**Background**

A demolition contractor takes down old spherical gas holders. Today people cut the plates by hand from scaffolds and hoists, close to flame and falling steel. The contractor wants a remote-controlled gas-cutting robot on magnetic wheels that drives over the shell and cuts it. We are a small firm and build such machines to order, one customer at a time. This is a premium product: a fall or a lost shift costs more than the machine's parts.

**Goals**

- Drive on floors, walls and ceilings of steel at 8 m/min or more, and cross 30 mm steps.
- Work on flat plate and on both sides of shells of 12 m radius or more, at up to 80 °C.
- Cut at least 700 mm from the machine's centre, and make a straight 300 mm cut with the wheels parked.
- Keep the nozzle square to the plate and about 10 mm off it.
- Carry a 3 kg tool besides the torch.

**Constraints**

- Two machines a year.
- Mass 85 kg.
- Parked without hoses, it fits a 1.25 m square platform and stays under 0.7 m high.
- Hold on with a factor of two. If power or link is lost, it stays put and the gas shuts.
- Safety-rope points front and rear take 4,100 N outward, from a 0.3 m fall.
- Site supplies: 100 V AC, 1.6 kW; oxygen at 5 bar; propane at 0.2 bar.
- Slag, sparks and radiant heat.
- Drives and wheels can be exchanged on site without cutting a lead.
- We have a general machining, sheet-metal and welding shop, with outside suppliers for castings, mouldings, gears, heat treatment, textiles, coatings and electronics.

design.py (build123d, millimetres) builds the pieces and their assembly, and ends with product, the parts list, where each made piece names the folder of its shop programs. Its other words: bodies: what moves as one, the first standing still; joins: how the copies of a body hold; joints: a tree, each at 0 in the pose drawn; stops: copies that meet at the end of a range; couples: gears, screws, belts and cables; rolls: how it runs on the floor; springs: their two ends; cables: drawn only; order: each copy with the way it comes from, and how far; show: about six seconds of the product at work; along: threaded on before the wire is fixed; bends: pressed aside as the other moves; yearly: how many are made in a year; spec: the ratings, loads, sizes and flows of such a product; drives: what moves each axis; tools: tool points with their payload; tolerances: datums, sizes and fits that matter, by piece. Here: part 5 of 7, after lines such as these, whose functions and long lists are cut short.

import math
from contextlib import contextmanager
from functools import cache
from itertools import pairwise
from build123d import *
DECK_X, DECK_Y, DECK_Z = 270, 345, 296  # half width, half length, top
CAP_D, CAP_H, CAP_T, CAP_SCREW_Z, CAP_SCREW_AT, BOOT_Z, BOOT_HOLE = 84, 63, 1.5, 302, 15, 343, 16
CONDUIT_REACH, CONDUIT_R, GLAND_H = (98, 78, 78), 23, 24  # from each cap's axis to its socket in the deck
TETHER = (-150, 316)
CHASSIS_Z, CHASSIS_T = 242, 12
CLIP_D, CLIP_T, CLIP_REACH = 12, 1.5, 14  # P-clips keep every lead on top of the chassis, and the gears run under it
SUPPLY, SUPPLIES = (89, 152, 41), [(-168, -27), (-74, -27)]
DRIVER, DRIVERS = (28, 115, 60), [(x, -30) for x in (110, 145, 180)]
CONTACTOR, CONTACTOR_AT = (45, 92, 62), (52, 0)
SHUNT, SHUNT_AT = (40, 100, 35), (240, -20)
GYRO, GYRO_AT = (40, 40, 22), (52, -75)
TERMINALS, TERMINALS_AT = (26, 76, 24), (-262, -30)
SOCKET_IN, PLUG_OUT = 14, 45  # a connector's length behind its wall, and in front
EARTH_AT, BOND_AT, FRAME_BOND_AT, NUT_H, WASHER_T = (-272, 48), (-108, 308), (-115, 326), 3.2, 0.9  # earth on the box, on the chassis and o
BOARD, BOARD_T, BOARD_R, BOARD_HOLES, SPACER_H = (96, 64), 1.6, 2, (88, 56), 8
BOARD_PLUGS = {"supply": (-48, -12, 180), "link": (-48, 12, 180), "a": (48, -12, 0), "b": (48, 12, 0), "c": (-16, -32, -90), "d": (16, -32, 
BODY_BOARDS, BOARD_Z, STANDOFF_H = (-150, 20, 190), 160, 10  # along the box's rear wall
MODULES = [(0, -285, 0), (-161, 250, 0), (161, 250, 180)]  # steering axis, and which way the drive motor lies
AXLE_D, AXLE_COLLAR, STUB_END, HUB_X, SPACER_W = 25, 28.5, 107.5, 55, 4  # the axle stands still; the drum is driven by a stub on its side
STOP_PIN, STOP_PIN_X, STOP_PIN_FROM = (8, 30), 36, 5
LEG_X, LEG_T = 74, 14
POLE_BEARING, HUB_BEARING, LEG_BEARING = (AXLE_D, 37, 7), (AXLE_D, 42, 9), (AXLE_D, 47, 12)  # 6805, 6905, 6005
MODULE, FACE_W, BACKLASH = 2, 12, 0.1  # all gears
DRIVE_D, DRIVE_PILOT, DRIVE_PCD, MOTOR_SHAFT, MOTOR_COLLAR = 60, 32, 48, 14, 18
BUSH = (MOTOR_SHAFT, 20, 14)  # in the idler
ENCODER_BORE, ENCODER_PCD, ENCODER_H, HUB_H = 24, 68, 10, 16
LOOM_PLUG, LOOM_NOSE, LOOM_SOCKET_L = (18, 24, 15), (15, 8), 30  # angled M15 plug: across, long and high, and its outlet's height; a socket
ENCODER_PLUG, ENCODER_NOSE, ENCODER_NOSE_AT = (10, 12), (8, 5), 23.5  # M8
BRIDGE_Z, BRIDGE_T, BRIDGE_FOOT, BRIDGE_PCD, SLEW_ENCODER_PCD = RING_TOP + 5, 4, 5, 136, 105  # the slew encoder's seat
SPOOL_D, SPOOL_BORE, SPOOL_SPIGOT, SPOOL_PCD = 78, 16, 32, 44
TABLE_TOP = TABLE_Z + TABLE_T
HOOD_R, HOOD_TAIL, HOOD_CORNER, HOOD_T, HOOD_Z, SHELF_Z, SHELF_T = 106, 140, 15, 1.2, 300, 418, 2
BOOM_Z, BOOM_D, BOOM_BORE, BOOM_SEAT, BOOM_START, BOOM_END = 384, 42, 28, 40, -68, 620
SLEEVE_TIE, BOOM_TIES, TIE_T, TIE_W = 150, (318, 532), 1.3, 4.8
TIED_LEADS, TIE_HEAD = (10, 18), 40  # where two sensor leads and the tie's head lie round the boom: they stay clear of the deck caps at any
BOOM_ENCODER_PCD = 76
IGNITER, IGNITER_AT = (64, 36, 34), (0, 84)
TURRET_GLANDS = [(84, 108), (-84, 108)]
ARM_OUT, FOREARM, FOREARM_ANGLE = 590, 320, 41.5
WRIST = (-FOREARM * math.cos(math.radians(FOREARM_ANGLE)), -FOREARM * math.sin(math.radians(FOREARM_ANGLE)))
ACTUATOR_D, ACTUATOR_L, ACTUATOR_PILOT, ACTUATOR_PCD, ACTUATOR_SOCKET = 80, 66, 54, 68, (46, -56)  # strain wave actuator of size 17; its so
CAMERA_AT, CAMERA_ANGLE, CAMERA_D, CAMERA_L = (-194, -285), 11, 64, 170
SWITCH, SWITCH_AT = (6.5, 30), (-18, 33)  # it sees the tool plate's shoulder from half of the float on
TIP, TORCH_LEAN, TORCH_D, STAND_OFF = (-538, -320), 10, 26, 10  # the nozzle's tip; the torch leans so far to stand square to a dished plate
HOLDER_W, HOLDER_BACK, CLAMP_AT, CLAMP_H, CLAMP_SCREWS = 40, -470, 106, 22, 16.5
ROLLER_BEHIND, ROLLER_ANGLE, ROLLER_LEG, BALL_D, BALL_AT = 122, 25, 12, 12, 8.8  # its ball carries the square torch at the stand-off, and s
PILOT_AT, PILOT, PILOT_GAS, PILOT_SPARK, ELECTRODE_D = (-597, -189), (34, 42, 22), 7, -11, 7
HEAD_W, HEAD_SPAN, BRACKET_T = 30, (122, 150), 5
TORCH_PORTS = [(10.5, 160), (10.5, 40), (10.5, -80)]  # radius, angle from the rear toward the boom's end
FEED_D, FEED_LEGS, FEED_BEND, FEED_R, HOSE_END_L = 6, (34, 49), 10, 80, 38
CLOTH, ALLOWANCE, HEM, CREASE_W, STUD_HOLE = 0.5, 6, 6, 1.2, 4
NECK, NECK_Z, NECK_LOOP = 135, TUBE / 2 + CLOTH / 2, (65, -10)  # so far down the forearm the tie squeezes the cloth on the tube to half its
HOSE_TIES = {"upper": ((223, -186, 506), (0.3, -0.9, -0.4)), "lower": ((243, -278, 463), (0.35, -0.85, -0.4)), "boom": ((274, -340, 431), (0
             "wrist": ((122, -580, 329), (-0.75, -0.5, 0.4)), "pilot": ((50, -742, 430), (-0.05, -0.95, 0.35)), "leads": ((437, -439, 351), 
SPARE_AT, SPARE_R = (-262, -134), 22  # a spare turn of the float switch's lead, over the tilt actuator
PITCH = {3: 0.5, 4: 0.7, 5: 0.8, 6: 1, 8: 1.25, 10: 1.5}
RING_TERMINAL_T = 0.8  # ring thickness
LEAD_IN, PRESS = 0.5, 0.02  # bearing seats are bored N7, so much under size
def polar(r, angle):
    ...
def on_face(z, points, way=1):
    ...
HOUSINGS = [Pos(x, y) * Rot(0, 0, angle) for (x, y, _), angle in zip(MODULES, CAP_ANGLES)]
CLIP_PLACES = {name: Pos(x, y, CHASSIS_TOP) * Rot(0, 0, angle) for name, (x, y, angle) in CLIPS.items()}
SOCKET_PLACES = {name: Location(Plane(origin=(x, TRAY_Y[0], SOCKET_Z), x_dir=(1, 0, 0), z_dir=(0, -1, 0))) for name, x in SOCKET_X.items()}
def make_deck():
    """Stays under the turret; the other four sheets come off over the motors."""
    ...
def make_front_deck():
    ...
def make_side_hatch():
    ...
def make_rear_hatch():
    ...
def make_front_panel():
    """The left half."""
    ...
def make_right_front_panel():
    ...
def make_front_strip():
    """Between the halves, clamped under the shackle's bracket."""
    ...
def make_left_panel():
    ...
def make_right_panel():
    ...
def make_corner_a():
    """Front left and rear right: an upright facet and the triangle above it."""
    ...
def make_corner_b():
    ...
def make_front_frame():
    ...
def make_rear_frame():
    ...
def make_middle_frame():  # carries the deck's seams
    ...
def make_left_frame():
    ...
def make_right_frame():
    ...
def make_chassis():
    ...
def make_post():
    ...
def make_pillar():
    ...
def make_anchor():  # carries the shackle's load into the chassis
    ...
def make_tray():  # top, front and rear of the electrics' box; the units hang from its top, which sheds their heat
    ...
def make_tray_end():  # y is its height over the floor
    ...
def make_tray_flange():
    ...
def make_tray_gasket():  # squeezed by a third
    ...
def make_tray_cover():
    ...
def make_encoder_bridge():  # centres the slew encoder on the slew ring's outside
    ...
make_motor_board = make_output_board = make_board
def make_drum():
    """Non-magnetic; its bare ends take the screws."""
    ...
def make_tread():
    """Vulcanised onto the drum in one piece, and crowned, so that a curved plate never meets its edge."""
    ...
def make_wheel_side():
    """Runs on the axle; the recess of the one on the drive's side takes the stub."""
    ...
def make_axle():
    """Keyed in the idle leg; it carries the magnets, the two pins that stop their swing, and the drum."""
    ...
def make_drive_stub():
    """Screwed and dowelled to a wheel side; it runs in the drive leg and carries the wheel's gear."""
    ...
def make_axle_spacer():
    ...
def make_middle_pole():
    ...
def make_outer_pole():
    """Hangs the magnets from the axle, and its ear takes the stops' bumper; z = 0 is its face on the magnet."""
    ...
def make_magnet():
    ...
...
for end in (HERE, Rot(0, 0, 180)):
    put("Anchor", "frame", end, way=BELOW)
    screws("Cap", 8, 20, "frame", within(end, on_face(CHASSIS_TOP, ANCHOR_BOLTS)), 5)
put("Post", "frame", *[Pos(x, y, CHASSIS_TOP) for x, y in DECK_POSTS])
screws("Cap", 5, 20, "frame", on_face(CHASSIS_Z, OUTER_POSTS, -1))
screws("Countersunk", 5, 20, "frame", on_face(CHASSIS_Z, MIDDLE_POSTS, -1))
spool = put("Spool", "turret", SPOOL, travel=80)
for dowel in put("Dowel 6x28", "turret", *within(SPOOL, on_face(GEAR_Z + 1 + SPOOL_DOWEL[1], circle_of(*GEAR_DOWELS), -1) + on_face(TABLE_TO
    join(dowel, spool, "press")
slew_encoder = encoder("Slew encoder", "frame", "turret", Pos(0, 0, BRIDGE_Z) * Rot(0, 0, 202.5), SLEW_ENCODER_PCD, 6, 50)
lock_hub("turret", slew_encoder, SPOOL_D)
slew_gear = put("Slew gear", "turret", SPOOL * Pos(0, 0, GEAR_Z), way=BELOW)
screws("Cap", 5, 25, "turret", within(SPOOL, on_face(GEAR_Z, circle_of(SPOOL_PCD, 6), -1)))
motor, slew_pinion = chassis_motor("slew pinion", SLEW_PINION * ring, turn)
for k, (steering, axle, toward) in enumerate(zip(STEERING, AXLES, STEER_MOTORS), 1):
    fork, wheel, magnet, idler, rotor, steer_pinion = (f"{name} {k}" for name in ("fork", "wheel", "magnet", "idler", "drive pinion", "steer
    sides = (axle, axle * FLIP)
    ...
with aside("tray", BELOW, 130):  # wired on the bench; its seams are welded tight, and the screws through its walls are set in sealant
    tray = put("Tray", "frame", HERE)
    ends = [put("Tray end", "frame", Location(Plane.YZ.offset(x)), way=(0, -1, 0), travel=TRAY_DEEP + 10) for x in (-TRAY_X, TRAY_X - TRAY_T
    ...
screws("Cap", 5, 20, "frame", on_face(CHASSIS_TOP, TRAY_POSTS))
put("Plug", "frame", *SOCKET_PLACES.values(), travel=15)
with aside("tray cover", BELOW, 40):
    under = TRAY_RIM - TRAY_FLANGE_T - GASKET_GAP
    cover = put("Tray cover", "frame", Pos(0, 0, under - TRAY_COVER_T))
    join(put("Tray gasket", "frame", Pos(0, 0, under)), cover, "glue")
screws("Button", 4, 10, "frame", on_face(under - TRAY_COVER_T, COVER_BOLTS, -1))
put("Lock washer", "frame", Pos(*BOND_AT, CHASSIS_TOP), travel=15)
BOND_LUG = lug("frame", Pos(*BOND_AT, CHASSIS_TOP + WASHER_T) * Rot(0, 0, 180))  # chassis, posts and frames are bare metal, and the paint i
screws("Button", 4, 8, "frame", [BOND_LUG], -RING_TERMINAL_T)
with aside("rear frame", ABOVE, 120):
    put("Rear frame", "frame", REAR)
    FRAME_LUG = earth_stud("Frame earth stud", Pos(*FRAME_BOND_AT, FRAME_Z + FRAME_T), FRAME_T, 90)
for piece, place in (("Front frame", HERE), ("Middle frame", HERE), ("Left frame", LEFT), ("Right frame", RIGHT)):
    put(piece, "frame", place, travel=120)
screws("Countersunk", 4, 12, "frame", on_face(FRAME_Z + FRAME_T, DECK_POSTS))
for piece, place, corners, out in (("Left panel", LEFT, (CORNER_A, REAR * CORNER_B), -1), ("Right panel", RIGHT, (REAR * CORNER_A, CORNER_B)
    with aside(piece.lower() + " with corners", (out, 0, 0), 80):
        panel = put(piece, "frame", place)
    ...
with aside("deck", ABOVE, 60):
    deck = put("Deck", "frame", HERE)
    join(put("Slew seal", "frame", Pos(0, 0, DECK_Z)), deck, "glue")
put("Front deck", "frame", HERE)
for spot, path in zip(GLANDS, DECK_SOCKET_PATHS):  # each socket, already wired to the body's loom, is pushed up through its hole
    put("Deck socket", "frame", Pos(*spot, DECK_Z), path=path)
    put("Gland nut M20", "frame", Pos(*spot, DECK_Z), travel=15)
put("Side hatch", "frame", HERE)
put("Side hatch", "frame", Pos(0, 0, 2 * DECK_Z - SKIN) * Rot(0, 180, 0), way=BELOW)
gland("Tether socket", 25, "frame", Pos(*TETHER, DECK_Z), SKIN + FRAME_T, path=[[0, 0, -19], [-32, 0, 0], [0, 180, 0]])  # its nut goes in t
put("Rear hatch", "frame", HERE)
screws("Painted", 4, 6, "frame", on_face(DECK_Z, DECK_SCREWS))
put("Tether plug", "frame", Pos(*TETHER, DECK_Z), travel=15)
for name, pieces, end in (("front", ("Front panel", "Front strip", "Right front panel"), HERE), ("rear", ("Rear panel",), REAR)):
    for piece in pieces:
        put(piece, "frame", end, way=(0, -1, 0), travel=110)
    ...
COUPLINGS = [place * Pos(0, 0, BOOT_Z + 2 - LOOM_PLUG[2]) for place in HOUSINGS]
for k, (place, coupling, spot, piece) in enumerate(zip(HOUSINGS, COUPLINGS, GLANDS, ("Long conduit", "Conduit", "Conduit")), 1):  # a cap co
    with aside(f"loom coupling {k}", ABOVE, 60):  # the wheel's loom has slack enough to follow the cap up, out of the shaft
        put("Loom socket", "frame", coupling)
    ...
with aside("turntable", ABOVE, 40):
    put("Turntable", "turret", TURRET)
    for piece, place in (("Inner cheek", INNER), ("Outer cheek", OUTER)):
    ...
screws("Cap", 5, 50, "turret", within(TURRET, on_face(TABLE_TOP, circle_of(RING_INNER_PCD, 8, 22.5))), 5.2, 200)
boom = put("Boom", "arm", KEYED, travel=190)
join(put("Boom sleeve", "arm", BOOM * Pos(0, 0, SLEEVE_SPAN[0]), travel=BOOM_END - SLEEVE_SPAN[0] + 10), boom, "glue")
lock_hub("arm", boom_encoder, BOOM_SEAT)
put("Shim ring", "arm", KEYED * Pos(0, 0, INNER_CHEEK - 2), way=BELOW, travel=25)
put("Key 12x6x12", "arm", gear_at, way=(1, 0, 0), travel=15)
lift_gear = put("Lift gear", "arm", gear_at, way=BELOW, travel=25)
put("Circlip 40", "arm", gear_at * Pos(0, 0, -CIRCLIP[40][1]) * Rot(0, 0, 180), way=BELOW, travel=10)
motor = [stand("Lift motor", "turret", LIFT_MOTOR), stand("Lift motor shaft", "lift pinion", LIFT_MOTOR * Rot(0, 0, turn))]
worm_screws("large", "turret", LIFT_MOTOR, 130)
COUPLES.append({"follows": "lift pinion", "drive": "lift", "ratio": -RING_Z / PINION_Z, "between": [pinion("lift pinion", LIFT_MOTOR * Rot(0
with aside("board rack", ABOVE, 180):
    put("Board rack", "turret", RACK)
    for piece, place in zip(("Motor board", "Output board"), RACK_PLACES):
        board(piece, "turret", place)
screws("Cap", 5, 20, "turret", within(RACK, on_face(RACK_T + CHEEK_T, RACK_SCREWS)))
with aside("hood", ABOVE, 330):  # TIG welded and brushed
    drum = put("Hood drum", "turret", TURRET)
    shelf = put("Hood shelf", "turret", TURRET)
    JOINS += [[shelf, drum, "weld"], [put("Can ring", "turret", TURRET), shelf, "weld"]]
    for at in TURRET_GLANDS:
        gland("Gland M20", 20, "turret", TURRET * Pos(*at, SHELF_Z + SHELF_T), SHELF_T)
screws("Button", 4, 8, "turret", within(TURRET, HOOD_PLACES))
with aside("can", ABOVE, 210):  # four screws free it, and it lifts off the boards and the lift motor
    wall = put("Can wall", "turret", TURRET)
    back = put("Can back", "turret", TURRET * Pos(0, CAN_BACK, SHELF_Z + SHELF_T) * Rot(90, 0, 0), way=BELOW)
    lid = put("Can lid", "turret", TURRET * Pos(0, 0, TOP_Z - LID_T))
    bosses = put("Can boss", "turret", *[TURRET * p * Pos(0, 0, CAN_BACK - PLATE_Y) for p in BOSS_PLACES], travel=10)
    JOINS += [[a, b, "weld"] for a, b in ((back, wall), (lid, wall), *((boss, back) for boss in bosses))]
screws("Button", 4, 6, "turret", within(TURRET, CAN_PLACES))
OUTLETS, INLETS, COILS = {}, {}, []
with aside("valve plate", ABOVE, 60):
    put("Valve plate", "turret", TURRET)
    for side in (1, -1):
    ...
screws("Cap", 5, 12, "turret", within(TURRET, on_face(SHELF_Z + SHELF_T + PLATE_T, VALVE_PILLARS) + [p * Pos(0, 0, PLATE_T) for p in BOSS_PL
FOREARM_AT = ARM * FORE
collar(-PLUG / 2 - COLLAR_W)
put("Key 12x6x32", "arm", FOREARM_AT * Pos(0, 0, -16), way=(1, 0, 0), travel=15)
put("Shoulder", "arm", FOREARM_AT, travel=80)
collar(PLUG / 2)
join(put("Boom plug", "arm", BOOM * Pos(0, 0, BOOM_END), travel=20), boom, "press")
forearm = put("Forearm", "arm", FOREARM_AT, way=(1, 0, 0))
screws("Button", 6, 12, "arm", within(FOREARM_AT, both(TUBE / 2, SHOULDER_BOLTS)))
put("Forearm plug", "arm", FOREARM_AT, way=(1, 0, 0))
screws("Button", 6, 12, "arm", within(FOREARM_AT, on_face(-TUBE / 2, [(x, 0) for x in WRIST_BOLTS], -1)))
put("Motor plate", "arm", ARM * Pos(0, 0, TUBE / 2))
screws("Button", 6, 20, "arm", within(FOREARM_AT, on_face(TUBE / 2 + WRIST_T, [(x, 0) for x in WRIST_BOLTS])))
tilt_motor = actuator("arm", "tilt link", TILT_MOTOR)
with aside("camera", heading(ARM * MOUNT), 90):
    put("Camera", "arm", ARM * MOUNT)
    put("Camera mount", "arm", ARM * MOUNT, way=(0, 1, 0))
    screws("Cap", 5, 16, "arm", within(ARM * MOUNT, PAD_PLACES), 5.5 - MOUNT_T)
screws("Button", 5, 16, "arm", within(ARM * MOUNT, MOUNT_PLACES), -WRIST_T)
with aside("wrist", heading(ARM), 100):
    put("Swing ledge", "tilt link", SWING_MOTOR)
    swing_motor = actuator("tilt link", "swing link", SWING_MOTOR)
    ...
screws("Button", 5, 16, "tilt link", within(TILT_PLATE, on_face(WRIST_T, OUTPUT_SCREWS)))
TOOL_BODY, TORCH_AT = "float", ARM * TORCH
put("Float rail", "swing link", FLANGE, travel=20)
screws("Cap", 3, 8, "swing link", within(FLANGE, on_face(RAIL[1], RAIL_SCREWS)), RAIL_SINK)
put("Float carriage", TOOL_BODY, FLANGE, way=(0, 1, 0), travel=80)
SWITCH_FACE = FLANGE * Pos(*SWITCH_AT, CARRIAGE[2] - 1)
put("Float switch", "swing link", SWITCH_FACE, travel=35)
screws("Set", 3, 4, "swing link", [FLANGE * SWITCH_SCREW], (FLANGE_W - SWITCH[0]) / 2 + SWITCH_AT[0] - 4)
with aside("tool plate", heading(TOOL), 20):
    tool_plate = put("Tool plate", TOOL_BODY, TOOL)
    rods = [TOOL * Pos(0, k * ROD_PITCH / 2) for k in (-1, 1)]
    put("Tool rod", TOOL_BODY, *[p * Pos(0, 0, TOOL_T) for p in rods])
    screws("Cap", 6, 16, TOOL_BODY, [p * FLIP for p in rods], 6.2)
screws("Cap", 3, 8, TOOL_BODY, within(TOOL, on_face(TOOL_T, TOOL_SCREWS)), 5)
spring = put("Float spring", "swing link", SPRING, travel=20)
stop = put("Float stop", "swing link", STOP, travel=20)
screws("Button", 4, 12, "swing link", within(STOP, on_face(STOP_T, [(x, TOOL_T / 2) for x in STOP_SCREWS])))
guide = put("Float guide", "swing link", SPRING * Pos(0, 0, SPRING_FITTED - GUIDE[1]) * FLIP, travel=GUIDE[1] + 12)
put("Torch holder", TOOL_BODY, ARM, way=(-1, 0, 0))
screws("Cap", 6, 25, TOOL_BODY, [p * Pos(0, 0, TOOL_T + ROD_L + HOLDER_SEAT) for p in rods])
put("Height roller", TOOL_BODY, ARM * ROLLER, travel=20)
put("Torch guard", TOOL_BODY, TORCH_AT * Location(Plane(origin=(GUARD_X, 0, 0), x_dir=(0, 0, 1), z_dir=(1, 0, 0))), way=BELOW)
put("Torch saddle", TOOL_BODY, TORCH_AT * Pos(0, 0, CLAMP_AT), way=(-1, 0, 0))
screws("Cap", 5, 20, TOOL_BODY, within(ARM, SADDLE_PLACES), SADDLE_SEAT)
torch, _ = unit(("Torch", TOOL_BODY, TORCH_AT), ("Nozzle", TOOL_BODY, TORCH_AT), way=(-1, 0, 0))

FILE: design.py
torch_cap = put("Torch cap", TOOL_BODY, TORCH_AT * Pos(0, 0, CLAMP_AT) * Rot(0, 0, 180), way=(1, 0, 0))
screws("Cap", 4, 25, TOOL_BODY, within(ARM, CLAMP_PLACES), -15)
join(torch_cap, torch, "clamp")
HOSE_ENDS = [TORCH_AT * Pos(*polar(r, -angle), HEAD_SPAN[1] + 15) for r, angle in TORCH_PORTS]
for place, kind in zip(HOSE_ENDS, ("Hose", "Hose", "Fuel hose")):  # the fuel's threads are left-handed at both ends of its hoses, and its nuts notched
    unit((kind + " nut", TOOL_BODY, place), (kind + " ferrule", TOOL_BODY, place), travel=15)
MIXER = PILOT_BLOCK * Pos(PILOT_GAS, PILOT[1] / 2) * Rot(-90, 0, 0)
ELECTRODE = PILOT_BLOCK * Pos(PILOT_SPARK, PILOT[1] / 2) * Rot(-90, 0, 0)
FEED = PILOT_BLOCK * Pos(PILOT_GAS, PILOT[1] / 2 + MIXER_L - 9)
FEED_TOP = Vector(0, FEED_LEGS[0]) + Vector(FEED_R, 0) + Vector(polar(FEED_R, 180 - FEED_BEND)) + Vector(polar(FEED_LEGS[1] - 9, 90 - FEED_BEND))
FEED_END = FEED * Pos(FEED_TOP) * Rot(0, 0, -FEED_BEND) * Rot(-90, 0, 0)
with aside("pilot burner", heading(ARM, BELOW), 30):
    block = put("Pilot block", TOOL_BODY, PILOT_BLOCK)
    join(put("Burner head", TOOL_BODY, PILOT_BLOCK * BURNER, travel=15), block, "solder")  # silver brazed
    mixer = put("Pilot mixer", TOOL_BODY, MIXER, travel=15)
    feed = put("Feed tube", TOOL_BODY, FEED, way=(0, 1, 0), travel=15)
    union, ferrule = unit(("Pilot union", TOOL_BODY, FEED_END), ("Pilot ferrule", TOOL_BODY, FEED_END), travel=15)
    JOINS += [[feed, mixer, "solder"], [union, feed, "crimp"], [ferrule, union, "crimp"]]  # silver brazed with a torch; the union's nut squeezes an olive
    electrode = put("Electrode", TOOL_BODY, PILOT_BLOCK, way=(0, -1, 0), travel=75)
    join(put("Electrode boot", TOOL_BODY, ELECTRODE, travel=30), electrode, "press")
    screws("Black cap", 3, 8, TOOL_BODY, [PILOT_BLOCK * ELECTRODE_SCREW], (PILOT[2] - ELECTRODE_D) / 2 - 8)
    screws("Set", 6, 5, TOOL_BODY, [PILOT_BLOCK * PILOT_PLUG])
    put("Pilot bracket", TOOL_BODY, ARM * Pos(0, 0, -HEAD_W / 2 - BRACKET_T), way=BELOW)
    lower, upper = [PILOT_BLOCK * Pos(*p, -PILOT[2] / 2 - BRACKET_T) * FLIP for p in PILOT_SCREWS]
    SPARK_LUG = lug(TOOL_BODY, upper * Rot(0, 0, -90))
    screws("Button", 4, 10, TOOL_BODY, [lower, upper * Pos(0, 0, RING_TERMINAL_T)])
screws("Button", 4, 10, TOOL_BODY, within(ARM, on_face(-HEAD_W / 2 - BRACKET_T, HEAD_SCREWS, -1)))

# ---- ties and jacket
for tie in put("Boom tie", "arm", *[BOOM * Pos(0, 0, z) for z in BOOM_TIES], in_place="tied"):
    join(tie, boom, "tie")
join(put("Sleeve tie", "arm", BOOM * Pos(0, 0, SLEEVE_TIE) * Rot(0, 0, 180 + TIE_HEAD), in_place="tied"), boom, "tie")
TIES = {name: Location(Plane(origin=spot, x_dir=Vector(ABOVE).cross(Vector(way)), z_dir=way)) for name, (spot, way) in HOSE_TIES.items()}
for piece, body, names in (("Small hose tie", "turret", ("upper", "lower")), ("Bundle tie", "arm", ("boom",)), ("Hose tie", "arm", ("shoulder", "wrist")), ("Pilot hose tie", TOOL_BODY, ("pilot",)), ("Lead tie", "arm", ("leads",))):
    put(piece, body, *[TIES[name] for name in names], in_place="tied")
NECK_AT = FOREARM_AT * Pos(NECK, 0)
TIES["neck"] = NECK_AT * Location(Plane(origin=(0, -NECK_LOOP[0], NECK_LOOP[1]), x_dir=(0, 0, 1), z_dir=(1, 0, 0)))
JACKET, STUD_HALVES = {}, {}
for panel, piece, way in (("inner", "Inner jacket", BELOW), ("inner pouch", "Inner pouch", (1, 0, -1)), ("gusset", "Jacket gusset", (1, 0.3, 0)), ("outer pouch", "Outer pouch", ABOVE), ("lower", "Lower jacket", ABOVE), ("outer", "Outer jacket", ABOVE),
                          ("top", "Jacket top", (-0.4, 1, 0.6)), ("flap", "Jacket flap", BELOW)):
    with aside(panel + " panel", heading(ARM, way), 140):
        JACKET[panel], STUD_HALVES[panel] = put(piece, "arm", ARM), []
        for place in within(ARM, stud_places(panel)):  # a cap is riveted to a socket or post at each; the tucks that the outer ones hold are left out
            place = place * Pos(0, 0, CLOTH) * FLIP if panel == "inner" else place
            cap = put("Stud cap", "arm", place, travel=10)
            STUD_HALVES[panel].append(put("Stud post" if panel == "inner" else "Stud socket", "arm", place, way=BELOW, travel=5))
            join(cap, STUD_HALVES[panel][-1], "crimp")
tie = put("Jacket tie", "arm", NECK_AT, in_place="tied")
SEAMS = sorted({tuple(sorted((panel, FLAT_AT[b, a][0]))) for (a, b), (panel, _) in FLAT_AT.items() if (b, a) in FLAT_AT and FLAT_AT[b, a][0] != panel})
JOINS += [[JACKET[a], JACKET[b], "sew"] for a, b in SEAMS]  # the panels are sewn on the bench; the bag is drawn over the camera, wrapped round the arm and studded shut
JOINS += [[*pair, "snap"] for pair in zip(STUD_HALVES["flap"], STUD_HALVES["inner"])]
JOINS += [[tie, other, "tie"] for other in (JACKET["outer"], JACKET["flap"], forearm)]  # it squeezes these panels onto the two sides of the forearm
TOUCHED = {("top", "flap", "inner", "outer", "lower"): ("Tool plate", "Tool rod", "Torch holder", "Float carriage", "Float guide", "Float spring", "Cap screw M3x8", "Cap screw M6x16"),
           ("top", "flap", "inner"): ("Swing link", "Float rail", "Float switch", "Wrist actuator"), ("top", "flap", "outer"): ("Float stop",), ("top",): ("Round locating pin", "Diamond locating pin"),
           ("top", "flap"): ("Swing ledge", "Wrist actuator output", "Set screw M3x4", "Cap screw M4x12", "Button screw M4x12", "Button screw M5x16")}  # panels, and the wrist's pieces that reach them
PRESSED_ASIDE = [[JACKET[panel], copy] for panels, pieces in TOUCHED.items() for panel in panels for body in ("tilt link", "swing link", TOOL_BODY) for copy in BODIES[body] if copy.rsplit("-", 1)[0] in pieces]


# ================================================================ cables and hoses
BLACK, GREY, BLUE, ORANGE, EARTH = "black rubber", "dark grey plastic", "#2f74c8 rubber", "#d2691e rubber", "#5a9a28 plastic"
CABLES = []


def at(place, x, y, z, way=ABOVE):
    """A point of a cable, and the way it runs there."""
    return (*point(place, x, y, z), *heading(place, way))


def back(stop):
    return (*stop[:3], *(-v for v in stop[3:]))


def lead(d, finish, *stops):
    """Points, after the name of the body that carries them; one without a way of its own takes it from its neighbours."""
    bodies, points = [], []
    for stop in stops:
        if isinstance(stop, str):
            body = stop
        else:
            bodies.append(body)
            points.append(stop)
    p = [Vector(q[:3]) for q in points]
    ways = [q[3:] or tuple(((p[k] - p[k - 1]).normalized() + (p[k + 1] - p[k]).normalized()).normalized()) for k, q in enumerate(points)]
    CABLES.append({"d": d, "finish": finish, "through": [[body, list(q[:3]), list(way)] for body, q, way in zip(bodies, points, ways)]})


def terminal(piece, size, k, x):
    """Out of a cased unit's terminal, so far along the row."""
    return at(PLACES[piece][k] * Rot(0, 0, 90 * (size[0] < size[1])), x, 0, size[2] - 3)


def plug(piece, k, name, side=0):
    """Out of a board's plug."""
    x, y, angle = BOARD_PLUGS[name]
    return at(PLACES[piece][k] * Pos(x, y, BOARD_T) * Rot(0, 0, angle), -3, side, 3, (1, 0, 0))

def into_plug(name, side=0):
    """On the front of the electrics' box."""
    return at(SOCKET_PLACES[name], side, 0, PLUG_OUT - 6, BELOW)


def from_socket(name, side=0):
    return at(SOCKET_PLACES[name], side, 0, 6 - SOCKET_IN, BELOW)


def clipped(d, *names, way=1):
    """Through P-clips, where each size of lead has its place."""
    y, z = {7: (-2.5, 0), 5: (3.4, -0.8), 4: (3.4, -0.8), 3: (1.5, 3.8)}[d]
    return [at(CLIP_PLACES[name], 0, y, CLIP_D / 2 + CLIP_T + z, (way, 0, 0)) for name in names]


def through_tray(k, x, y):
    """From outside the box to inside by gland 0, and from inside to outside by gland 1."""
    place = PLACES["Gland M20"][k]
    return at(place, x, y, GLAND_H + 1, BELOW), at(place, x, y, -10, BELOW)


def up_spool(x, y):
    return *through_tray(1, x, -y), "turret", at(HERE, x, y, TABLE_TOP)


def tied(tie, r, angle, shift=0, along=0):
    return at(TIES[tie] * Pos(shift, 0), *polar(r, angle), along)


def bundled(k, *ties):
    """The four hoses and the spark lead lie round each other, and twist on their way."""
    r, angle = (9.5, 292.5) if k == 4 else (8.3, 75 * k)
    return [tied(tie, r, angle + {"boom": 80, "shoulder": 65, "neck": 50, "wrist": 20}[tie], -2.5 * (tie == "boom")) for tie in ties]


def along_boom(k):
    """Under the boom's ties."""
    return [at(BOOM, *polar(BOOM_D / 2 + 1.5, TIED_LEADS[k]), z + TIE_W / 2) for z in BOOM_TIES]


def lug_end(place):
    return at(place, 11, 0, 2, (1, 0, 0))


def wrist_socket(k, side):
    """Out of the tilt or the swing actuator."""
    return at(PLACES["Wrist actuator"][k], ACTUATOR_SOCKET[0], side, ACTUATOR_SOCKET[1], (1, 0, 0))


def on_arm(x, y, z):
    return point(ARM, x, y, z)


def tail(piece, k, size):
    return at(PLACES[piece][k], *worm_lead(size), (0, 1, 0))


def through_conduit(k, out):
    """From inside a cap to the plug on the deck, so far outside the bend's middle."""
    place, reach = HOUSINGS[k], CONDUIT_REACH[k]
    return at(place, CAP_D / 2 - 6, 0, BOOT_Z + out, (1, 0, 0)), at(place, reach - CONDUIT_R, 0, BOOT_Z + out, (1, 0, 0)), at(place, reach + out, 0, BOOT_Z - CONDUIT_R, BELOW), at(place, reach + out, 0, DECK_Z + GLAND_H - CONDUIT_IN, BELOW)


def through_shelf(k, x, y):
    place = TURRET * Pos(*TURRET_GLANDS[k], SHELF_Z + SHELF_T)
    return at(place, x, y, -10), at(place, x, y, GLAND_H + 1)


def through_neck(z, under=25):
    """Under the forearm, inside the jacket's tie."""
    return at(NECK_AT, 0, under, z, (1, 0, 0))


def ground(x):
    return terminal("Terminal block", TERMINALS, 0, x)


def coil(k):
    return at(COILS[k], 44, 0, 47, (-1, 0, 0))


def from_encoder(k):
    """Out of the deck's socket."""
    return "frame", at(HOUSINGS[k], CONDUIT_REACH[k] - 3.6, 0, DECK_Z + 6 - SOCKET_IN, BELOW)


def from_wheel(k):
    return "frame", at(HOUSINGS[k], CONDUIT_REACH[k] + 1.9, 0, DECK_Z + 6 - SOCKET_IN, BELOW)


def out_of_plug(place):
    return at(place, LOOM_PLUG[1] - 6, 0, LOOM_PLUG[2], (1, 0, 0))


def supply(k, x):
    return terminal("Power supply", SUPPLY, k, x)


def contactor(x):
    return terminal("Contactor", CONTACTOR, 0, x)


def driver(k, x):
    return terminal("Wheel driver", DRIVER, k, x)


MOTOR, OUTPUT = "Motor board", "Output board"
TETHER_AT = Pos(*TETHER, DECK_Z)
LEFT_RUN, RIGHT_RUN = [f"left {k}" for k in range(1, 6)], [f"right {k}" for k in range(1, 4)]
# hoses: the two supplies, heating and cutting oxygen, fuel for torch and pilot; beyond the jacket's tie they lie in a free S, 75 or more longer than the wrist's farthest reach
lead(14, "#46544c rubber", "turret", at(INLETS[-1], 0, 0, 42), (93, 77, 694), (82, 92, 765, -0.2, 0, 1))
lead(14, "#54463f rubber", "turret", at(INLETS[1], 0, 0, 42), (122, 43, 696), (111, 58, 768, -0.2, 0, 1))
lead(10, BLUE, "turret", at(OUTLETS[-1, 1], 0, 0, 50), (43, 234, 554), (-11, 210, 602), (55, 92, 640), (128, -10, 608), (188, -112, 560), tied("upper", 5.4, 100), tied("lower", 5.4, 85, along=-2), tied("lower", 5.4, 85, along=2), "arm", *bundled(0, "boom", "shoulder", "neck"), (208, -562, 320), *bundled(0, "wrist"), TOOL_BODY, (109, -732, 380), (42, -779, 398), (21, -790, 381), back(at(HOSE_ENDS[0], 0, 0, HOSE_END_L)))
lead(10, BLUE, "turret", at(OUTLETS[-1, 0], 0, 0, 50), (72, 236, 472), (3, 190, 523), (25, 117, 574), (128, -10, 575), (175, -118, 542), tied("upper", 5.4, 236), tied("lower", 5.4, 221, along=-2), tied("lower", 5.4, 221, along=2), "arm", *bundled(1, "boom", "shoulder", "neck"), (190, -555, 322), *bundled(1, "wrist"), TOOL_BODY, (91, -654, 362), (36, -781, 386), (37, -810, 340), back(at(HOSE_ENDS[1], 0, 0, HOSE_END_L)))
lead(10, ORANGE, "turret", at(OUTLETS[1, 1], 0, 0, 50), (151, 134, 623), (202, 56, 652), (260, 23, 591), (272, -27, 494), (246, -168, 435), (254, -290, 436), "arm", *bundled(2, "boom", "shoulder", "neck"), (188, -544, 310), *bundled(2, "wrist"), TOOL_BODY, (82, -702, 393), (59, -783, 401), (28, -789, 324), back(at(HOSE_ENDS[2], 0, 0, HOSE_END_L)))
lead(10, ORANGE, "turret", at(OUTLETS[1, 0], 0, 0, 50), (140, 165, 591), (164, 144, 627), (238, 73, 586), (266, 1, 503), (252, -107, 439), (262, -277, 425), "arm", *bundled(3, "boom", "shoulder", "neck"), (195, -546, 300), *bundled(3, "wrist"), TOOL_BODY, tied("pilot", 3.5, 95, along=-2), tied("pilot", 3.5, 95, along=2), (39, -824, 472), (0, -842, 468), (-40, -821, 412), back(at(FEED_END, 0, 0, HOSE_END_L)))
# tether, which ends in its plug; mains, bus and earth behind the socket
lead(15, BLACK, "frame", at(TETHER_AT, 0, 0, PLUG_OUT - 6), (-204, 320, 415), (-256, 348, 507), (-289, 390, 629), (-304, 420, 745, -0.1, 0.1, 1))
lead(7, GREY, "frame", at(TETHER_AT, -3, 3, 6 - SOCKET_IN, BELOW), (-168, 316, 264), (-208, 290, 267), (-220, 245, 272), (-209, 202, 267), *clipped(7, "mains 1", "mains 2"), (-232, 52, 261), *through_tray(0, -2.2, 0), (-247, 9, 159), back(ground(-16)))
lead(4, GREY, "frame", at(TETHER_AT, -2, -4, 6 - SOCKET_IN, BELOW), (-166, 309, 271), (-200, 285, 274), (-210, 245, 274), (-202, 200, 267), *clipped(4, "mains 1", "mains 2"), (-226, 48, 259), *through_tray(0, 3.5, 0), (-232, -5, 157), (-250, -45, 155), back(ground(24)))
lead(3, EARTH, "frame", at(TETHER_AT, 4, -3, 6 - SOCKET_IN, BELOW), (-142, 311, 263), back(lug_end(BOND_LUG)))
lead(3, EARTH, "frame", at(TETHER_AT, 4, 4, 6 - SOCKET_IN, BELOW), (-140, 311, 269), (-122, 289, 276), back(lug_end(FRAME_LUG)))
lead(3, EARTH, "frame", ground(-24), (-256, 8, 164), (-236, 42, 178), (-238, 48, 194), back(lug_end(EARTH_LUG)))
lead(6, GREY, "frame", ground(0), (-220, -15, 138), back(supply(0, -24)))
lead(6, GREY, "frame", ground(-8), (-226, 9, 130), (-120, 11, 128), back(supply(1, -24)))
# 24 V and bus, all inside the box
lead(8, GREY, "frame", supply(0, 24), (-127, -52, 126), (-15, -45, 106), back(contactor(36)))
lead(8, GREY, "frame", supply(1, 16), (-36, -35, 123), (21, -28, 113), back(contactor(28)))
lead(6, GREY, "frame", contactor(20), (82, -30, 120), back(driver(0, 12)))
lead(6, GREY, "frame", contactor(12), (100, -15, 114), back(driver(1, -4)))
lead(6, GREY, "frame", contactor(4), (85, -2, 112), (150, -5, 112), back(driver(2, -20)))
lead(6, GREY, "frame", contactor(-12), (20, 18, 112), (-100, 36, 118), (-203, 42, 114), (-216, 59, 133), back(plug(MOTOR, 0, "supply")))
lead(6, GREY, "frame", contactor(-20), (75, 32, 120), (108, 58, 140), back(plug(MOTOR, 1, "supply")))
lead(5, GREY, "frame", driver(1, -28), (195, 6, 124), back(terminal("Shunt regulator", SHUNT, 0, -4)))
lead(4, GREY, "frame", contactor(-28), (20, 37, 120), (-41, 52, 129), back(plug(OUTPUT, 0, "supply")))
lead(3, GREY, "frame", plug(OUTPUT, 0, "a"), (82, 56, 138), (66, 42, 127), back(contactor(-36)))
lead(3, GREY, "frame", plug(OUTPUT, 0, "b"), (88, 52, 165), (92, 30, 132), back(driver(0, -44)))
lead(3, GREY, "frame", ground(32), (-235, -75, 146), (-100, -85, 148), (15, -80, 158), back(terminal("Gyro", GYRO, 0, -8)))
lead(3, GREY, "frame", ground(-32), (-250, 25, 160), (-225, 58, 170), back(plug(MOTOR, 0, "link")))
lead(3, GREY, "frame", terminal("Gyro", GYRO, 0, 0), (25, -55, 159), (-22, 10, 168), (-42, 58, 169), back(plug(OUTPUT, 0, "link")))
lead(3, GREY, "frame", terminal("Gyro", GYRO, 0, 8), (75, -75, 140), (98, -74, 128), back(driver(0, 44)))
lead(3, GREY, "frame", driver(0, -36), (128, 8, 128), back(driver(1, -36)))
lead(3, GREY, "frame", driver(1, -44), (162, 14, 128), back(driver(2, -36)))
lead(3, GREY, "frame", driver(2, -44), (165, 35, 130), (127, 47, 157), (125, 61, 171), back(plug(MOTOR, 1, "link")))
# from the sockets to the drivers and boards
lead(7, GREY, "frame", from_socket("wheel 1"), (-186, -74, 126), (-60, -72, 114), (70, -64, 112), back(driver(0, 28)))
lead(7, GREY, "frame", from_socket("wheel 2"), (178, -74, 123), (159, -52, 122), back(driver(1, 12)))
lead(7, GREY, "frame", from_socket("wheel 3"), (236, -68, 124), (205, -45, 114), back(driver(2, 4)))
lead(5, GREY, "frame", from_socket("slew", -2), (-268, -30, 128), (-180, 20, 140), (-87, 42, 149), (-82, 58, 164), back(plug(MOTOR, 0, "b")))
lead(5, GREY, "frame", from_socket("steer 1", -2), (-235, -45, 120), (-170, 10, 112), (-88, 38, 127), (-82, 57, 142), back(plug(MOTOR, 0, "a")))
lead(3, GREY, "frame", from_socket("slew", 3), (-262, -20, 115), (-190, 50, 110), back(plug(MOTOR, 0, "c")))
lead(3, GREY, "frame", from_socket("steer 1", 3), (-224, -49, 112), (-150, 45, 109), back(plug(MOTOR, 0, "d")))
lead(5, GREY, "frame", from_socket("steer 2", 2), (228, -30, 135), (262, 45, 145), back(plug(MOTOR, 1, "a")))
lead(5, GREY, "frame", from_socket("steer 3", 2), (276, -10, 150), (268, 50, 170), back(plug(MOTOR, 1, "b")))
lead(3, GREY, "frame", from_socket("steer 2", -3), (212, -20, 130), (182, 48, 111), back(plug(MOTOR, 1, "c")))
lead(3, GREY, "frame", from_socket("steer 3", -3), (258, -20, 122), (215, 48, 111), back(plug(MOTOR, 1, "d")))
# in each fork: from the motor in a service loop, round the crown and up the steering shaft; in each cap: through the conduit
for k, (fork, place, coupling) in enumerate(zip(STEERING, HOUSINGS, COUPLINGS)):
    lead(7, BLACK, f"fork {k + 1}", out_of_plug(PLACES["Loom plug"][k]), at(fork, -96, 93, 162, (0, -0.15, -1)), at(fork, -103, 68, 138, (-0.25, -1, -0.1)), at(fork, -113, 37, 159, (-0.1, -0.25, 1)), at(fork, -110, 42, 190, (0.25, 0.4, 0.9)), at(fork, -77, 62, 212.5, (1, 0.15, 0.05)),
         at(fork, -26, 64.5, 212, (1, -0.15, 0)), at(fork, 0, 36.5, 211, (0.05, -1, 0)), at(fork, 0, 20.5, 211.3, (0, -1, 0.1)), at(fork, 0, -5.5, 236.5, (0, -0.15, 1)), "frame", at(coupling, 0, 0, 6 - LOOM_SOCKET_L))
    lead(7, BLACK, "frame", out_of_plug(coupling), *through_conduit(k, 2))
    lead(3, BLACK, "frame", at(PLACES["Encoder plug"][k], 0, 0, ENCODER_PLUG[1] - 3), at(place, -19, 22, 343, (-0.9, -0.3, 0.3)), at(place, -27, -5, 345, (0.2, -1, 0)), at(place, 0, -29, 342, (1, 0, -0.1)), at(place, 18, -16, 336, (0.4, 1, -0.1)), *through_conduit(k, -3.5))
# wheels, steering and slew: from the deck's sockets and the motors, clipped on top of the chassis, over its front edge and down to their plugs
lead(7, BLACK, *from_wheel(0), (-97, -252, 263), (-95, -222, 259), *clipped(7, "front 1", "front 2", way=-1), (-211, -169, 251), (-222, -192, 195), (-214, -180, 147), into_plug("wheel 1"))
lead(7, BLACK, *from_wheel(1), (-153, 157, 263), *clipped(7, *LEFT_RUN[:3]), (178, 85, 262), *clipped(7, *LEFT_RUN[3:]), (190, -172, 257), (184, -199, 200), (181, -182, 147), into_plug("wheel 2"))
lead(7, BLACK, *from_wheel(2), (164, 156, 264), *clipped(7, *RIGHT_RUN), (227, -160, 257), (240, -195, 200), (243, -181, 147), into_plug("wheel 3"))
lead(5, BLACK, "frame", tail("Steering motor", 0, "medium"), (-189, -129, 265), *clipped(5, "slew 2", way=-1), (-262, -150, 250), (-277, -183, 195), (-278, -176, 146), into_plug("slew", -2))
lead(5, BLACK, "frame", tail("Steering motor", 1, "medium"), *clipped(5, "front 2", way=-1), (-225, -165, 252), (-242, -186, 195), (-246, -176, 145), into_plug("steer 1", -2))
lead(5, BLACK, "frame", tail("Steering motor", 2, "medium"), (15, 299, 269), (27, 271, 266), *clipped(5, "motor", way=-1), (18, 148, 263), (57, 115, 260), *clipped(5, "left 3"), (184, 88, 261), *clipped(5, *LEFT_RUN[3:]), (206, -168, 258), (212, -190, 200), (214, -178, 145), into_plug("steer 2", 2))
lead(5, BLACK, "frame", tail("Steering motor", 3, "medium"), (68, 117, 271), (131, 133, 271), (178, 146, 264), *clipped(5, *RIGHT_RUN), (238, -150, 258), (268, -185, 200), (277, -176, 146), into_plug("steer 3", 2))
lead(3, BLACK, "frame", at(slew_encoder, 0, SLEW_ENCODER_PCD / 2 - 4, 7, (0, 1, 0)), (8, -70, 274), (-50, -72, 266), (-80, -92, 264), (-102, -121, 265), *clipped(3, "slew 1", way=-1), (-176, -135, 269), *clipped(3, "slew 2", way=-1), (-258, -152, 257), (-271, -186, 195), (-273, -178, 145), into_plug("slew", 3))
lead(3, BLACK, *from_encoder(0), (-97, -244, 269), *clipped(3, "front 1", "front 2", way=-1), (-222, -166, 259), (-237, -190, 195), (-241, -178, 145), into_plug("steer 1", 3))
lead(3, BLACK, *from_encoder(1), (-144, 159, 267), *clipped(3, *LEFT_RUN[:3]), (182, 87, 266), *clipped(3, *LEFT_RUN[3:]), (201, -170, 262), (207, -194, 200), (209, -180, 145), into_plug("steer 2", -3))
lead(3, BLACK, *from_encoder(2), (181, 152, 270), *clipped(3, *RIGHT_RUN), (235, -152, 264), (263, -188, 200), (272, -178, 145), into_plug("steer 3", -3))
# turret
lead(6, GREY, "frame", contactor(-4), (25, 2, 120), (-2, 1, 150), *up_spool(-2.6, 0), (11, 5, 344), (54, 26, 399), (80, 22, 458), back(plug(MOTOR, 2, "supply")))
lead(3, GREY, "frame", ground(8), (-235, -35, 152), (-120, -25, 148), (-20, -10, 152), *up_spool(2.4, -1.7), (-6, -27, 352), (2, -48, 415), back(plug(MOTOR, 2, "d")))
lead(3, BLACK, "frame", ground(16), (-235, -45, 150), (-120, -32, 146), (-12, 9, 148), *up_spool(2.4, 1.7), (39, 1, 360), (76, -3, 420), (77, -41, 459), back(plug(OUTPUT, 1, "b", -4)))  # video: spliced to the camera's lead behind the plug
lead(5, GREY, "turret", plug(MOTOR, 2, "link"), (87, 16, 527), (84, 8, 585), (75, -21, 609), (51, -52, 605), back(plug(OUTPUT, 1, "supply")))
lead(5, BLACK, "turret", tail("Lift motor", 0, "large"), (9, 21, 613), (-7, -4, 595), (-15, -25, 574), (-24, -42, 559), (-35, -66, 530), (-29, -75, 494), back(plug(MOTOR, 2, "a")))
lead(3, BLACK, "turret", at(boom_encoder, 0, BOOM_ENCODER_PCD / 2 - 4, 7, (0, 1, 0)), (41, -26, 451), back(plug(MOTOR, 2, "c")))
lead(3, GREY, "turret", plug(OUTPUT, 1, "a"), (54, -65, 461), (86, -36, 426), (82, 20, 379), back(terminal("Igniter", IGNITER, 0, 12)))
lead(3, BLUE, "turret", plug(OUTPUT, 1, "c"), (5, -91, 525), (-2, -84, 450), (-2, -35, 428), (41, 15, 412), (41, 74, 385), *through_shelf(1, 1.6, -3.5), (76, 150, 493), (149, 102, 488), (192, 66, 483), coil(0))
lead(3, BLUE, "turret", plug(OUTPUT, 1, "d"), (12, -87, 500), (3, -80, 445), (3, -34, 422), (45, 15, 407), (48, 76, 374), *through_shelf(1, 3.6, -1.5), (77, 143, 492), (147, 102, 496), (200, 68, 502), coil(1))
lead(3, BLUE, "turret", plug(OUTPUT, 1, "e"), (89, -19, 525), (86, -6, 440), (70, 47, 391), (42, 108, 386), *through_shelf(1, 3.6, 1.5), (48, 148, 474), (74, 183, 464), coil(2))
lead(3, BLUE, "turret", plug(OUTPUT, 1, "f"), (85, -25, 500), (84, -9, 435), (75, 52, 387), (44, 111, 381), *through_shelf(1, 1.6, 3.5), (48, 158, 495), (77, 183, 522), coil(3))
lead(7, BLACK, "turret", terminal("Igniter", IGNITER, 0, -12), (29, 132, 392), *through_shelf(1, -2, 0), (1, 133, 523), (31, 104, 599), (112, 8, 604), (176, -98, 552), tied("upper", 6.9, -12), tied("lower", 6.9, -27), "arm", *bundled(4, "boom", "shoulder", "neck"), (202, -558, 302), *bundled(4, "wrist"), TOOL_BODY, tied("pilot", 5, -85, along=-2), tied("pilot", 5, -85, along=2), (41, -806, 459), (0, -833, 498), (-34, -842, 487), back(at(ELECTRODE * BOOT_BEND, 0, 0, BOOT_L)))
lead(2, BLACK, TOOL_BODY, at(ELECTRODE, 0, 5.5, 62, (0, 0.3, -1)), back(lug_end(SPARK_LUG)))  # the spark lead's screen, its way back
# along the boom, and into the jacket
lead(4.5, BLACK, "turret", plug(OUTPUT, 1, "link"), (72, -31, 604), (84, -2, 560), (84, 2, 470), (96, -2, 392), *through_shelf(0, *polar(2.7, 0)), (156, -25, 482), (207, -72, 472), (262, -215, 441), "arm", tied("boom", 13.6, 19), (335, -366, 416), on_arm(30, 14, -30), on_arm(33, -5, 15), tied("leads", 2.6, 90),
     on_arm(32, -48, 20), on_arm(5, -44, -9), on_arm(-28, -66, -6), through_neck(-7), on_arm(-132, -154, -14), on_arm(-160, -190, -32), back(wrist_socket(0, 9)))
lead(4.5, BLACK, "turret", plug(OUTPUT, 1, "b"), (69, -32, 453), (98, -19, 397), (119, 4, 388), *through_shelf(0, *polar(2.7, 240)), (156, -43, 480), (208, -90, 466), (261, -230, 431), "arm", tied("boom", 13.6, -19), (335, -365, 406), on_arm(31, 5, -32), on_arm(38, -9, 14), tied("leads", 2.6, -90),
     on_arm(36, -51, 18), on_arm(8, -48, -8), on_arm(-24, -65, 3), through_neck(1), on_arm(-140, -159, -3), on_arm(-184, -208, -10), at(ARM * MOUNT, 0, CAMERA_D / 2, 12, (0, -1, 0)))
lead(3, BLACK, "turret", plug(MOTOR, 2, "e"), (42, 6, 545), (60, 22, 510), (66, 20, 441), (119, 18, 384), *through_shelf(0, *polar(4.5, 60)), (163, -8, 474), (200, -70, 452), (205, -150, 410), "arm", *along_boom(0), on_arm(20, -22, -34), on_arm(-4, -42, -20), on_arm(-36, -66, -14),
     through_neck(-13, 23), on_arm(-130, -152, -21), on_arm(-156, -196, -38), back(wrist_socket(0, 2)))
lead(4.5, BLACK, "arm", wrist_socket(0, -8), on_arm(-172, -238, -40), "tilt link", on_arm(-198, -276, -46), on_arm(-224, -308, -38), on_arm(-256, -302, -22), on_arm(-272, -270, -12), back(wrist_socket(1, 8)))
lead(3, BLACK, "turret", plug(OUTPUT, 1, "b", 4), (65, -43, 471), (88, -10, 401), (113, 13, 389), *through_shelf(0, *polar(4.5, 180)), (154, -12, 475), (196, -74, 456), (201, -152, 414), "arm", *along_boom(1), on_arm(15, 24, -37), on_arm(-18, 29, -18), on_arm(-60, -15, -4),
     through_neck(0, -28), on_arm(-170, -110, -8), on_arm(-214, -110, -18), "tilt link", *[on_arm(*flat_of(Pos(*SPARE_AT) * Pos(*polar(SPARE_R, 90 + 90 * k))), 7 * k - 20) for k in range(5)], on_arm(-310, -132, 8),
     "swing link", on_arm(-345, -166, -8), at(SWITCH_FACE, 0, 0, -SWITCH[1]))


def placed(piece, shape):
    return [place * shape for place in PLACES[piece]]


def thread(d, mouth, depth, pitch=None, male=False, left=False):
    return {"male": male, "d": d, "pitch": pitch or PITCH[d], "from": point(mouth, 0, 0, 0), "to": point(mouth, 0, 0, -depth), **({"left": True} if left else {})}


def nuts(d, mouths, depth, pitch=None):
    return [thread(d, mouth, depth, pitch) for mouth in mouths]


def sold(name, material, finish, grams, threads=None, **words):
    return {"bought": name, "material": material, "finish": finish, "grams": grams, **({"threads": threads} if threads else {}), **words}


def cutting_pose(used):
    """The torch square to a flat plate, and its roller on it, with so much of the float used."""
    ball = (Rot(0, 0, TORCH_LEAN) * Pos(BALL - Vector(WRIST) + Vector(0, used))).position
    lift = round(FOREARM_ANGLE - math.degrees(math.asin((BOOM_Z + ball.Y - BALL_D / 2) / FOREARM)), 2)
    return {"lift": lift, "nozzle tilt": round(-TORCH_LEAN - lift, 2), "float": used}

SPIN = round(math.degrees(math.atan2(MODULES[2][1], MODULES[2][0])))  # the rear wheels' angle for a turn on the spot

if __name__ == "__main__":
    assembly = Compound(children=[
        *placed("Chassis", make_chassis()),  # Chassis
        *placed("Steering housing", make_steering_housing()),  # Steering housing
        *placed("Taper bearing cup", make_taper_cup()),  # Taper bearing cup
        *placed("Taper bearing cone", make_taper_cone()),  # Taper bearing cone
        *placed("Steering seal", make_shaft_seal()),  # Steering seal
        *placed("Cap screw M5x20", make_cap_screw(5, 20)),  # Cap screw M5x20
        *placed("Slew ring outer", make_slew_outer_ring()),  # Slew ring outer
        *placed("Slew ring inner", make_slew_inner_ring()),  # Slew ring inner
        *placed("Anchor", make_anchor()),  # Anchor
        *placed("Cap screw M8x20", make_cap_screw(8, 20)),  # Cap screw M8x20
        *placed("Post", make_post()),  # Post
        *placed("Countersunk screw M5x20", make_countersunk_screw(5, 20)),  # Countersunk screw M5x20
        *placed("Spool", make_spool()),  # Spool
        *placed("Dowel 6x28", make_dowel(6, 28)),  # Dowel 6x28
        *placed("Slew encoder case", make_encoder_case(SPOOL_D, SLEW_ENCODER_PCD)),  # Slew encoder case
        *placed("Slew encoder hub", make_encoder_hub(SPOOL_D)),  # Slew encoder hub
        *placed("Slew gear", make_slew_gear()),  # Slew gear
        *placed("Cap screw M5x25", make_cap_screw(5, 25)),  # Cap screw M5x25
        *placed("Steering motor", make_worm_case("medium")),  # Steering motor
        *placed("Steering motor shaft", make_keyed_output(CHASSIS_T + 2)),  # Steering motor shaft
        *placed("Cap screw M5x35", make_cap_screw(5, 35)),  # Cap screw M5x35
        *placed("Pinion", make_pinion()),  # Pinion
        *placed("Circlip 14", make_circlip(14)),  # Circlip 14
        *placed("Crown", make_crown()),  # Crown
        *placed("Dowel 5x30", make_dowel(5, 30)),  # Dowel 5x30
        *placed("Steering shaft", make_steering_shaft()),  # Steering shaft
        *placed("Steering gear", make_steering_gear()),  # Steering gear
        *placed("Cap screw M6x25", make_cap_screw(6, 25)),  # Cap screw M6x25
        *placed("Scraper", make_scraper()),  # Scraper
        *placed("Button screw M4x8", make_button_screw(4, 8)),  # Button screw M4x8
        *placed("Dowel 5x20", make_dowel(5, 20)),  # Dowel 5x20
        *placed("Axle", make_axle()),  # Axle
        *placed("Stop pin", make_dowel(*STOP_PIN)),  # Stop pin
        *placed("Stop bumper", make_bumper()),  # Stop bumper
        *placed("Middle pole", make_middle_pole()),  # Middle pole
        *placed("Magnet", make_magnet()),  # Magnet
        *placed("Outer pole", make_outer_pole()),  # Outer pole
        *placed("Bearing 6805 outer ring", make_outer_ring(*POLE_BEARING)),  # Bearing 6805 outer ring
        *placed("Bearing 6805 inner ring", make_inner_ring(*POLE_BEARING)),  # Bearing 6805 inner ring
        *placed("Cap screw M6x120", make_cap_screw(6, 120)),  # Cap screw M6x120
        *placed("Lock nut M6", make_lock_nut(6, 10, 5.2, 7)),  # Lock nut M6
        *placed("Axle spacer", make_axle_spacer()),  # Axle spacer
        *placed("Drum", make_drum()),  # Drum
        *placed("Tread", make_tread()),  # Tread
        *placed("Wheel side", make_wheel_side()),  # Wheel side
        *placed("Bearing 6905 outer ring", make_outer_ring(*HUB_BEARING)),  # Bearing 6905 outer ring
        *placed("Bearing 6905 inner ring", make_inner_ring(*HUB_BEARING)),  # Bearing 6905 inner ring
        *placed("Drive stub", make_drive_stub()),  # Drive stub
        *placed("Countersunk screw M5x16", make_countersunk_screw(5, 16)),  # Countersunk screw M5x16
        *placed("Countersunk screw M3x10", make_countersunk_screw(3, 10)),  # Countersunk screw M3x10
        *placed("Drive leg", make_drive_leg()),  # Drive leg
        *placed("Bearing 6005 outer ring", make_outer_ring(*LEG_BEARING)),  # Bearing 6005 outer ring
        *placed("Bearing 6005 inner ring", make_inner_ring(*LEG_BEARING)),  # Bearing 6005 inner ring
        *placed("Idler pin", make_idler_pin()),  # Idler pin
        *placed("Cap screw M6x20", make_cap_screw(6, 20)),  # Cap screw M6x20
        *placed("Idle leg", make_idle_leg()),  # Idle leg
        *placed("Circlip 25", make_circlip(25)),  # Circlip 25
        *placed("Key 8x7x12", make_key(25, FACE_W, False)),  # Key 8x7x12
        *placed("Wheel gear", make_wheel_gear()),  # Wheel gear
        *placed("Drive gearhead", make_drive_gearhead()),  # Drive gearhead
        *placed("Drive motor", make_drive_stage(1, DRIVE_D)),  # Drive motor
        *placed("Drive brake", make_drive_stage(2, 52)),  # Drive brake
        *placed("Drive encoder", make_drive_encoder()),  # Drive encoder
        *placed("Drive shaft", make_keyed_output(LEG_T + SPACER_W)),  # Drive shaft
        *placed("Loom plug", make_loom_plug()),  # Loom plug
        *placed("Loom socket", make_loom_socket()),  # Loom socket
        *placed("Encoder plug", make_encoder_plug()),  # Encoder plug
        *placed("Cap screw M5x16", make_cap_screw(5, 16)),  # Cap screw M5x16
        *placed("Idler", make_idler()),  # Idler
        *placed("Idler bush", make_sleeve(BUSH[0], BUSH[1] + 2 * PRESS, BUSH[2])),  # Idler bush
        *placed("Gear cover", make_gear_cover()),  # Gear cover
        *placed("Cap screw M4x25", make_cap_screw(4, 25)),  # Cap screw M4x25
        *placed("Bearing nut", make_bearing_nut()),  # Bearing nut
        *placed("Encoder case", make_encoder_case(ENCODER_BORE, ENCODER_PCD, True)),  # Encoder case
        *placed("Encoder hub", make_encoder_hub(ENCODER_BORE)),  # Encoder hub
        *placed("Cap screw M3x10", make_cap_screw(3, 10)),  # Cap screw M3x10
        *placed("Set screw M3x4", make_set_screw(3, 4)),  # Set screw M3x4
        *placed("Tray", make_tray()),  # Tray
        *placed("Tray end", make_tray_end()),  # Tray end
        *placed("Tray flange", make_tray_flange()),  # Tray flange
        *placed("Tray cover", make_tray_cover()),  # Tray cover
        *placed("Tray gasket", make_tray_gasket()),  # Tray gasket
        *placed("Socket", make_socket(20)),  # Socket
        *placed("Plug", make_plug(20)),  # Plug
        *placed("Board standoff", make_nut(3, 5.5, STANDOFF_H)),  # Board standoff
        *placed("Power supply", make_box(SUPPLY, 7)),  # Power supply
        *placed("Wheel driver", make_box(DRIVER, 12)),  # Wheel driver
        *placed("Shunt regulator", make_box(SHUNT, 2)),  # Shunt regulator
        *placed("Contactor", make_box(CONTACTOR, 10)),  # Contactor
        *placed("Gyro", make_box(GYRO, 3)),  # Gyro
        *placed("Terminal block", make_box(TERMINALS, 9)),  # Terminal block
        *placed("Encoder bridge", make_encoder_bridge()),  # Encoder bridge
        *placed("Cable clip", make_clip()),  # Cable clip
        *placed("Earth stud", make_button_screw(4, 12)),  # Earth stud
        *placed("Frame earth stud", make_countersunk_screw(4, 16)),  # Frame earth stud
        *placed("Nut M4", make_nut(4, 7, NUT_H)),  # Nut M4
        *placed("Earth lug", make_ring_terminal_terminal()),  # Earth lug
        *placed("Earth lug sleeve", make_ring_terminal_sleeve()),  # Earth lug sleeve
        *placed("Lock washer", make_sleeve(4.1, 7.6, WASHER_T)),  # Lock washer
        *placed("Cap screw M3x6", make_cap_screw(3, 6)),  # Cap screw M3x6
        *placed("Pillar", make_pillar()),  # Pillar
        *placed("Cap screw M5x12", make_cap_screw(5, 12)),  # Cap screw M5x12
        *placed("Board spacer", make_sleeve(3.2, 6, SPACER_H)),  # Board spacer
        *placed("Motor board", make_motor_board()),  # Motor board
        *placed("Cap screw M3x14", make_cap_screw(3, 14)),  # Cap screw M3x14
        *placed("Output board", make_output_board()),  # Output board
        *placed("Front frame", make_front_frame()),  # Front frame
        *placed("Rear frame", make_rear_frame()),  # Rear frame
        *placed("Middle frame", make_middle_frame()),  # Middle frame
        *placed("Left frame", make_left_frame()),  # Left frame
        *placed("Right frame", make_right_frame()),  # Right frame
        *placed("Countersunk screw M4x12", make_countersunk_screw(4, 12)),  # Countersunk screw M4x12
        *placed("Left panel", make_left_panel()),  # Left panel
        *placed("Corner A", make_corner_a()),  # Corner A
        *placed("Corner B", make_corner_b()),  # Corner B
        *placed("Painted screw M4x6", make_button_screw(4, 6)),  # Painted screw M4x6
        *placed("U-bolt", make_u_bolt()),  # U-bolt
        *placed("Lock nut M8", make_lock_nut(8, 13, 6.8, 9.2)),  # Lock nut M8
        *placed("Right panel", make_right_panel()),  # Right panel
        *placed("Deck", make_deck()),  # Deck
        *placed("Front deck", make_front_deck()),  # Front deck
        *placed("Side hatch", make_side_hatch()),  # Side hatch
        *placed("Rear hatch", make_rear_hatch()),  # Rear hatch
        *placed("Deck socket", make_deck_socket()),  # Deck socket
        *placed("Conduit plug", make_conduit_plug()),  # Conduit plug
        *placed("Slew seal", make_slew_seal()),  # Slew seal
        *placed("Tether socket", make_socket(25)),  # Tether socket
        *placed("Tether plug", make_tether_plug()),  # Tether plug
        *placed("Gland nut M25", make_nut(25, 30, 3.5)),  # Gland nut M25
        *placed("Front panel", make_front_panel()),  # Front panel
        *placed("Front strip", make_front_strip()),  # Front strip
        *placed("Right front panel", make_right_front_panel()),  # Right front panel
        *placed("Painted screw M4x10", make_button_screw(4, 10)),  # Painted screw M4x10
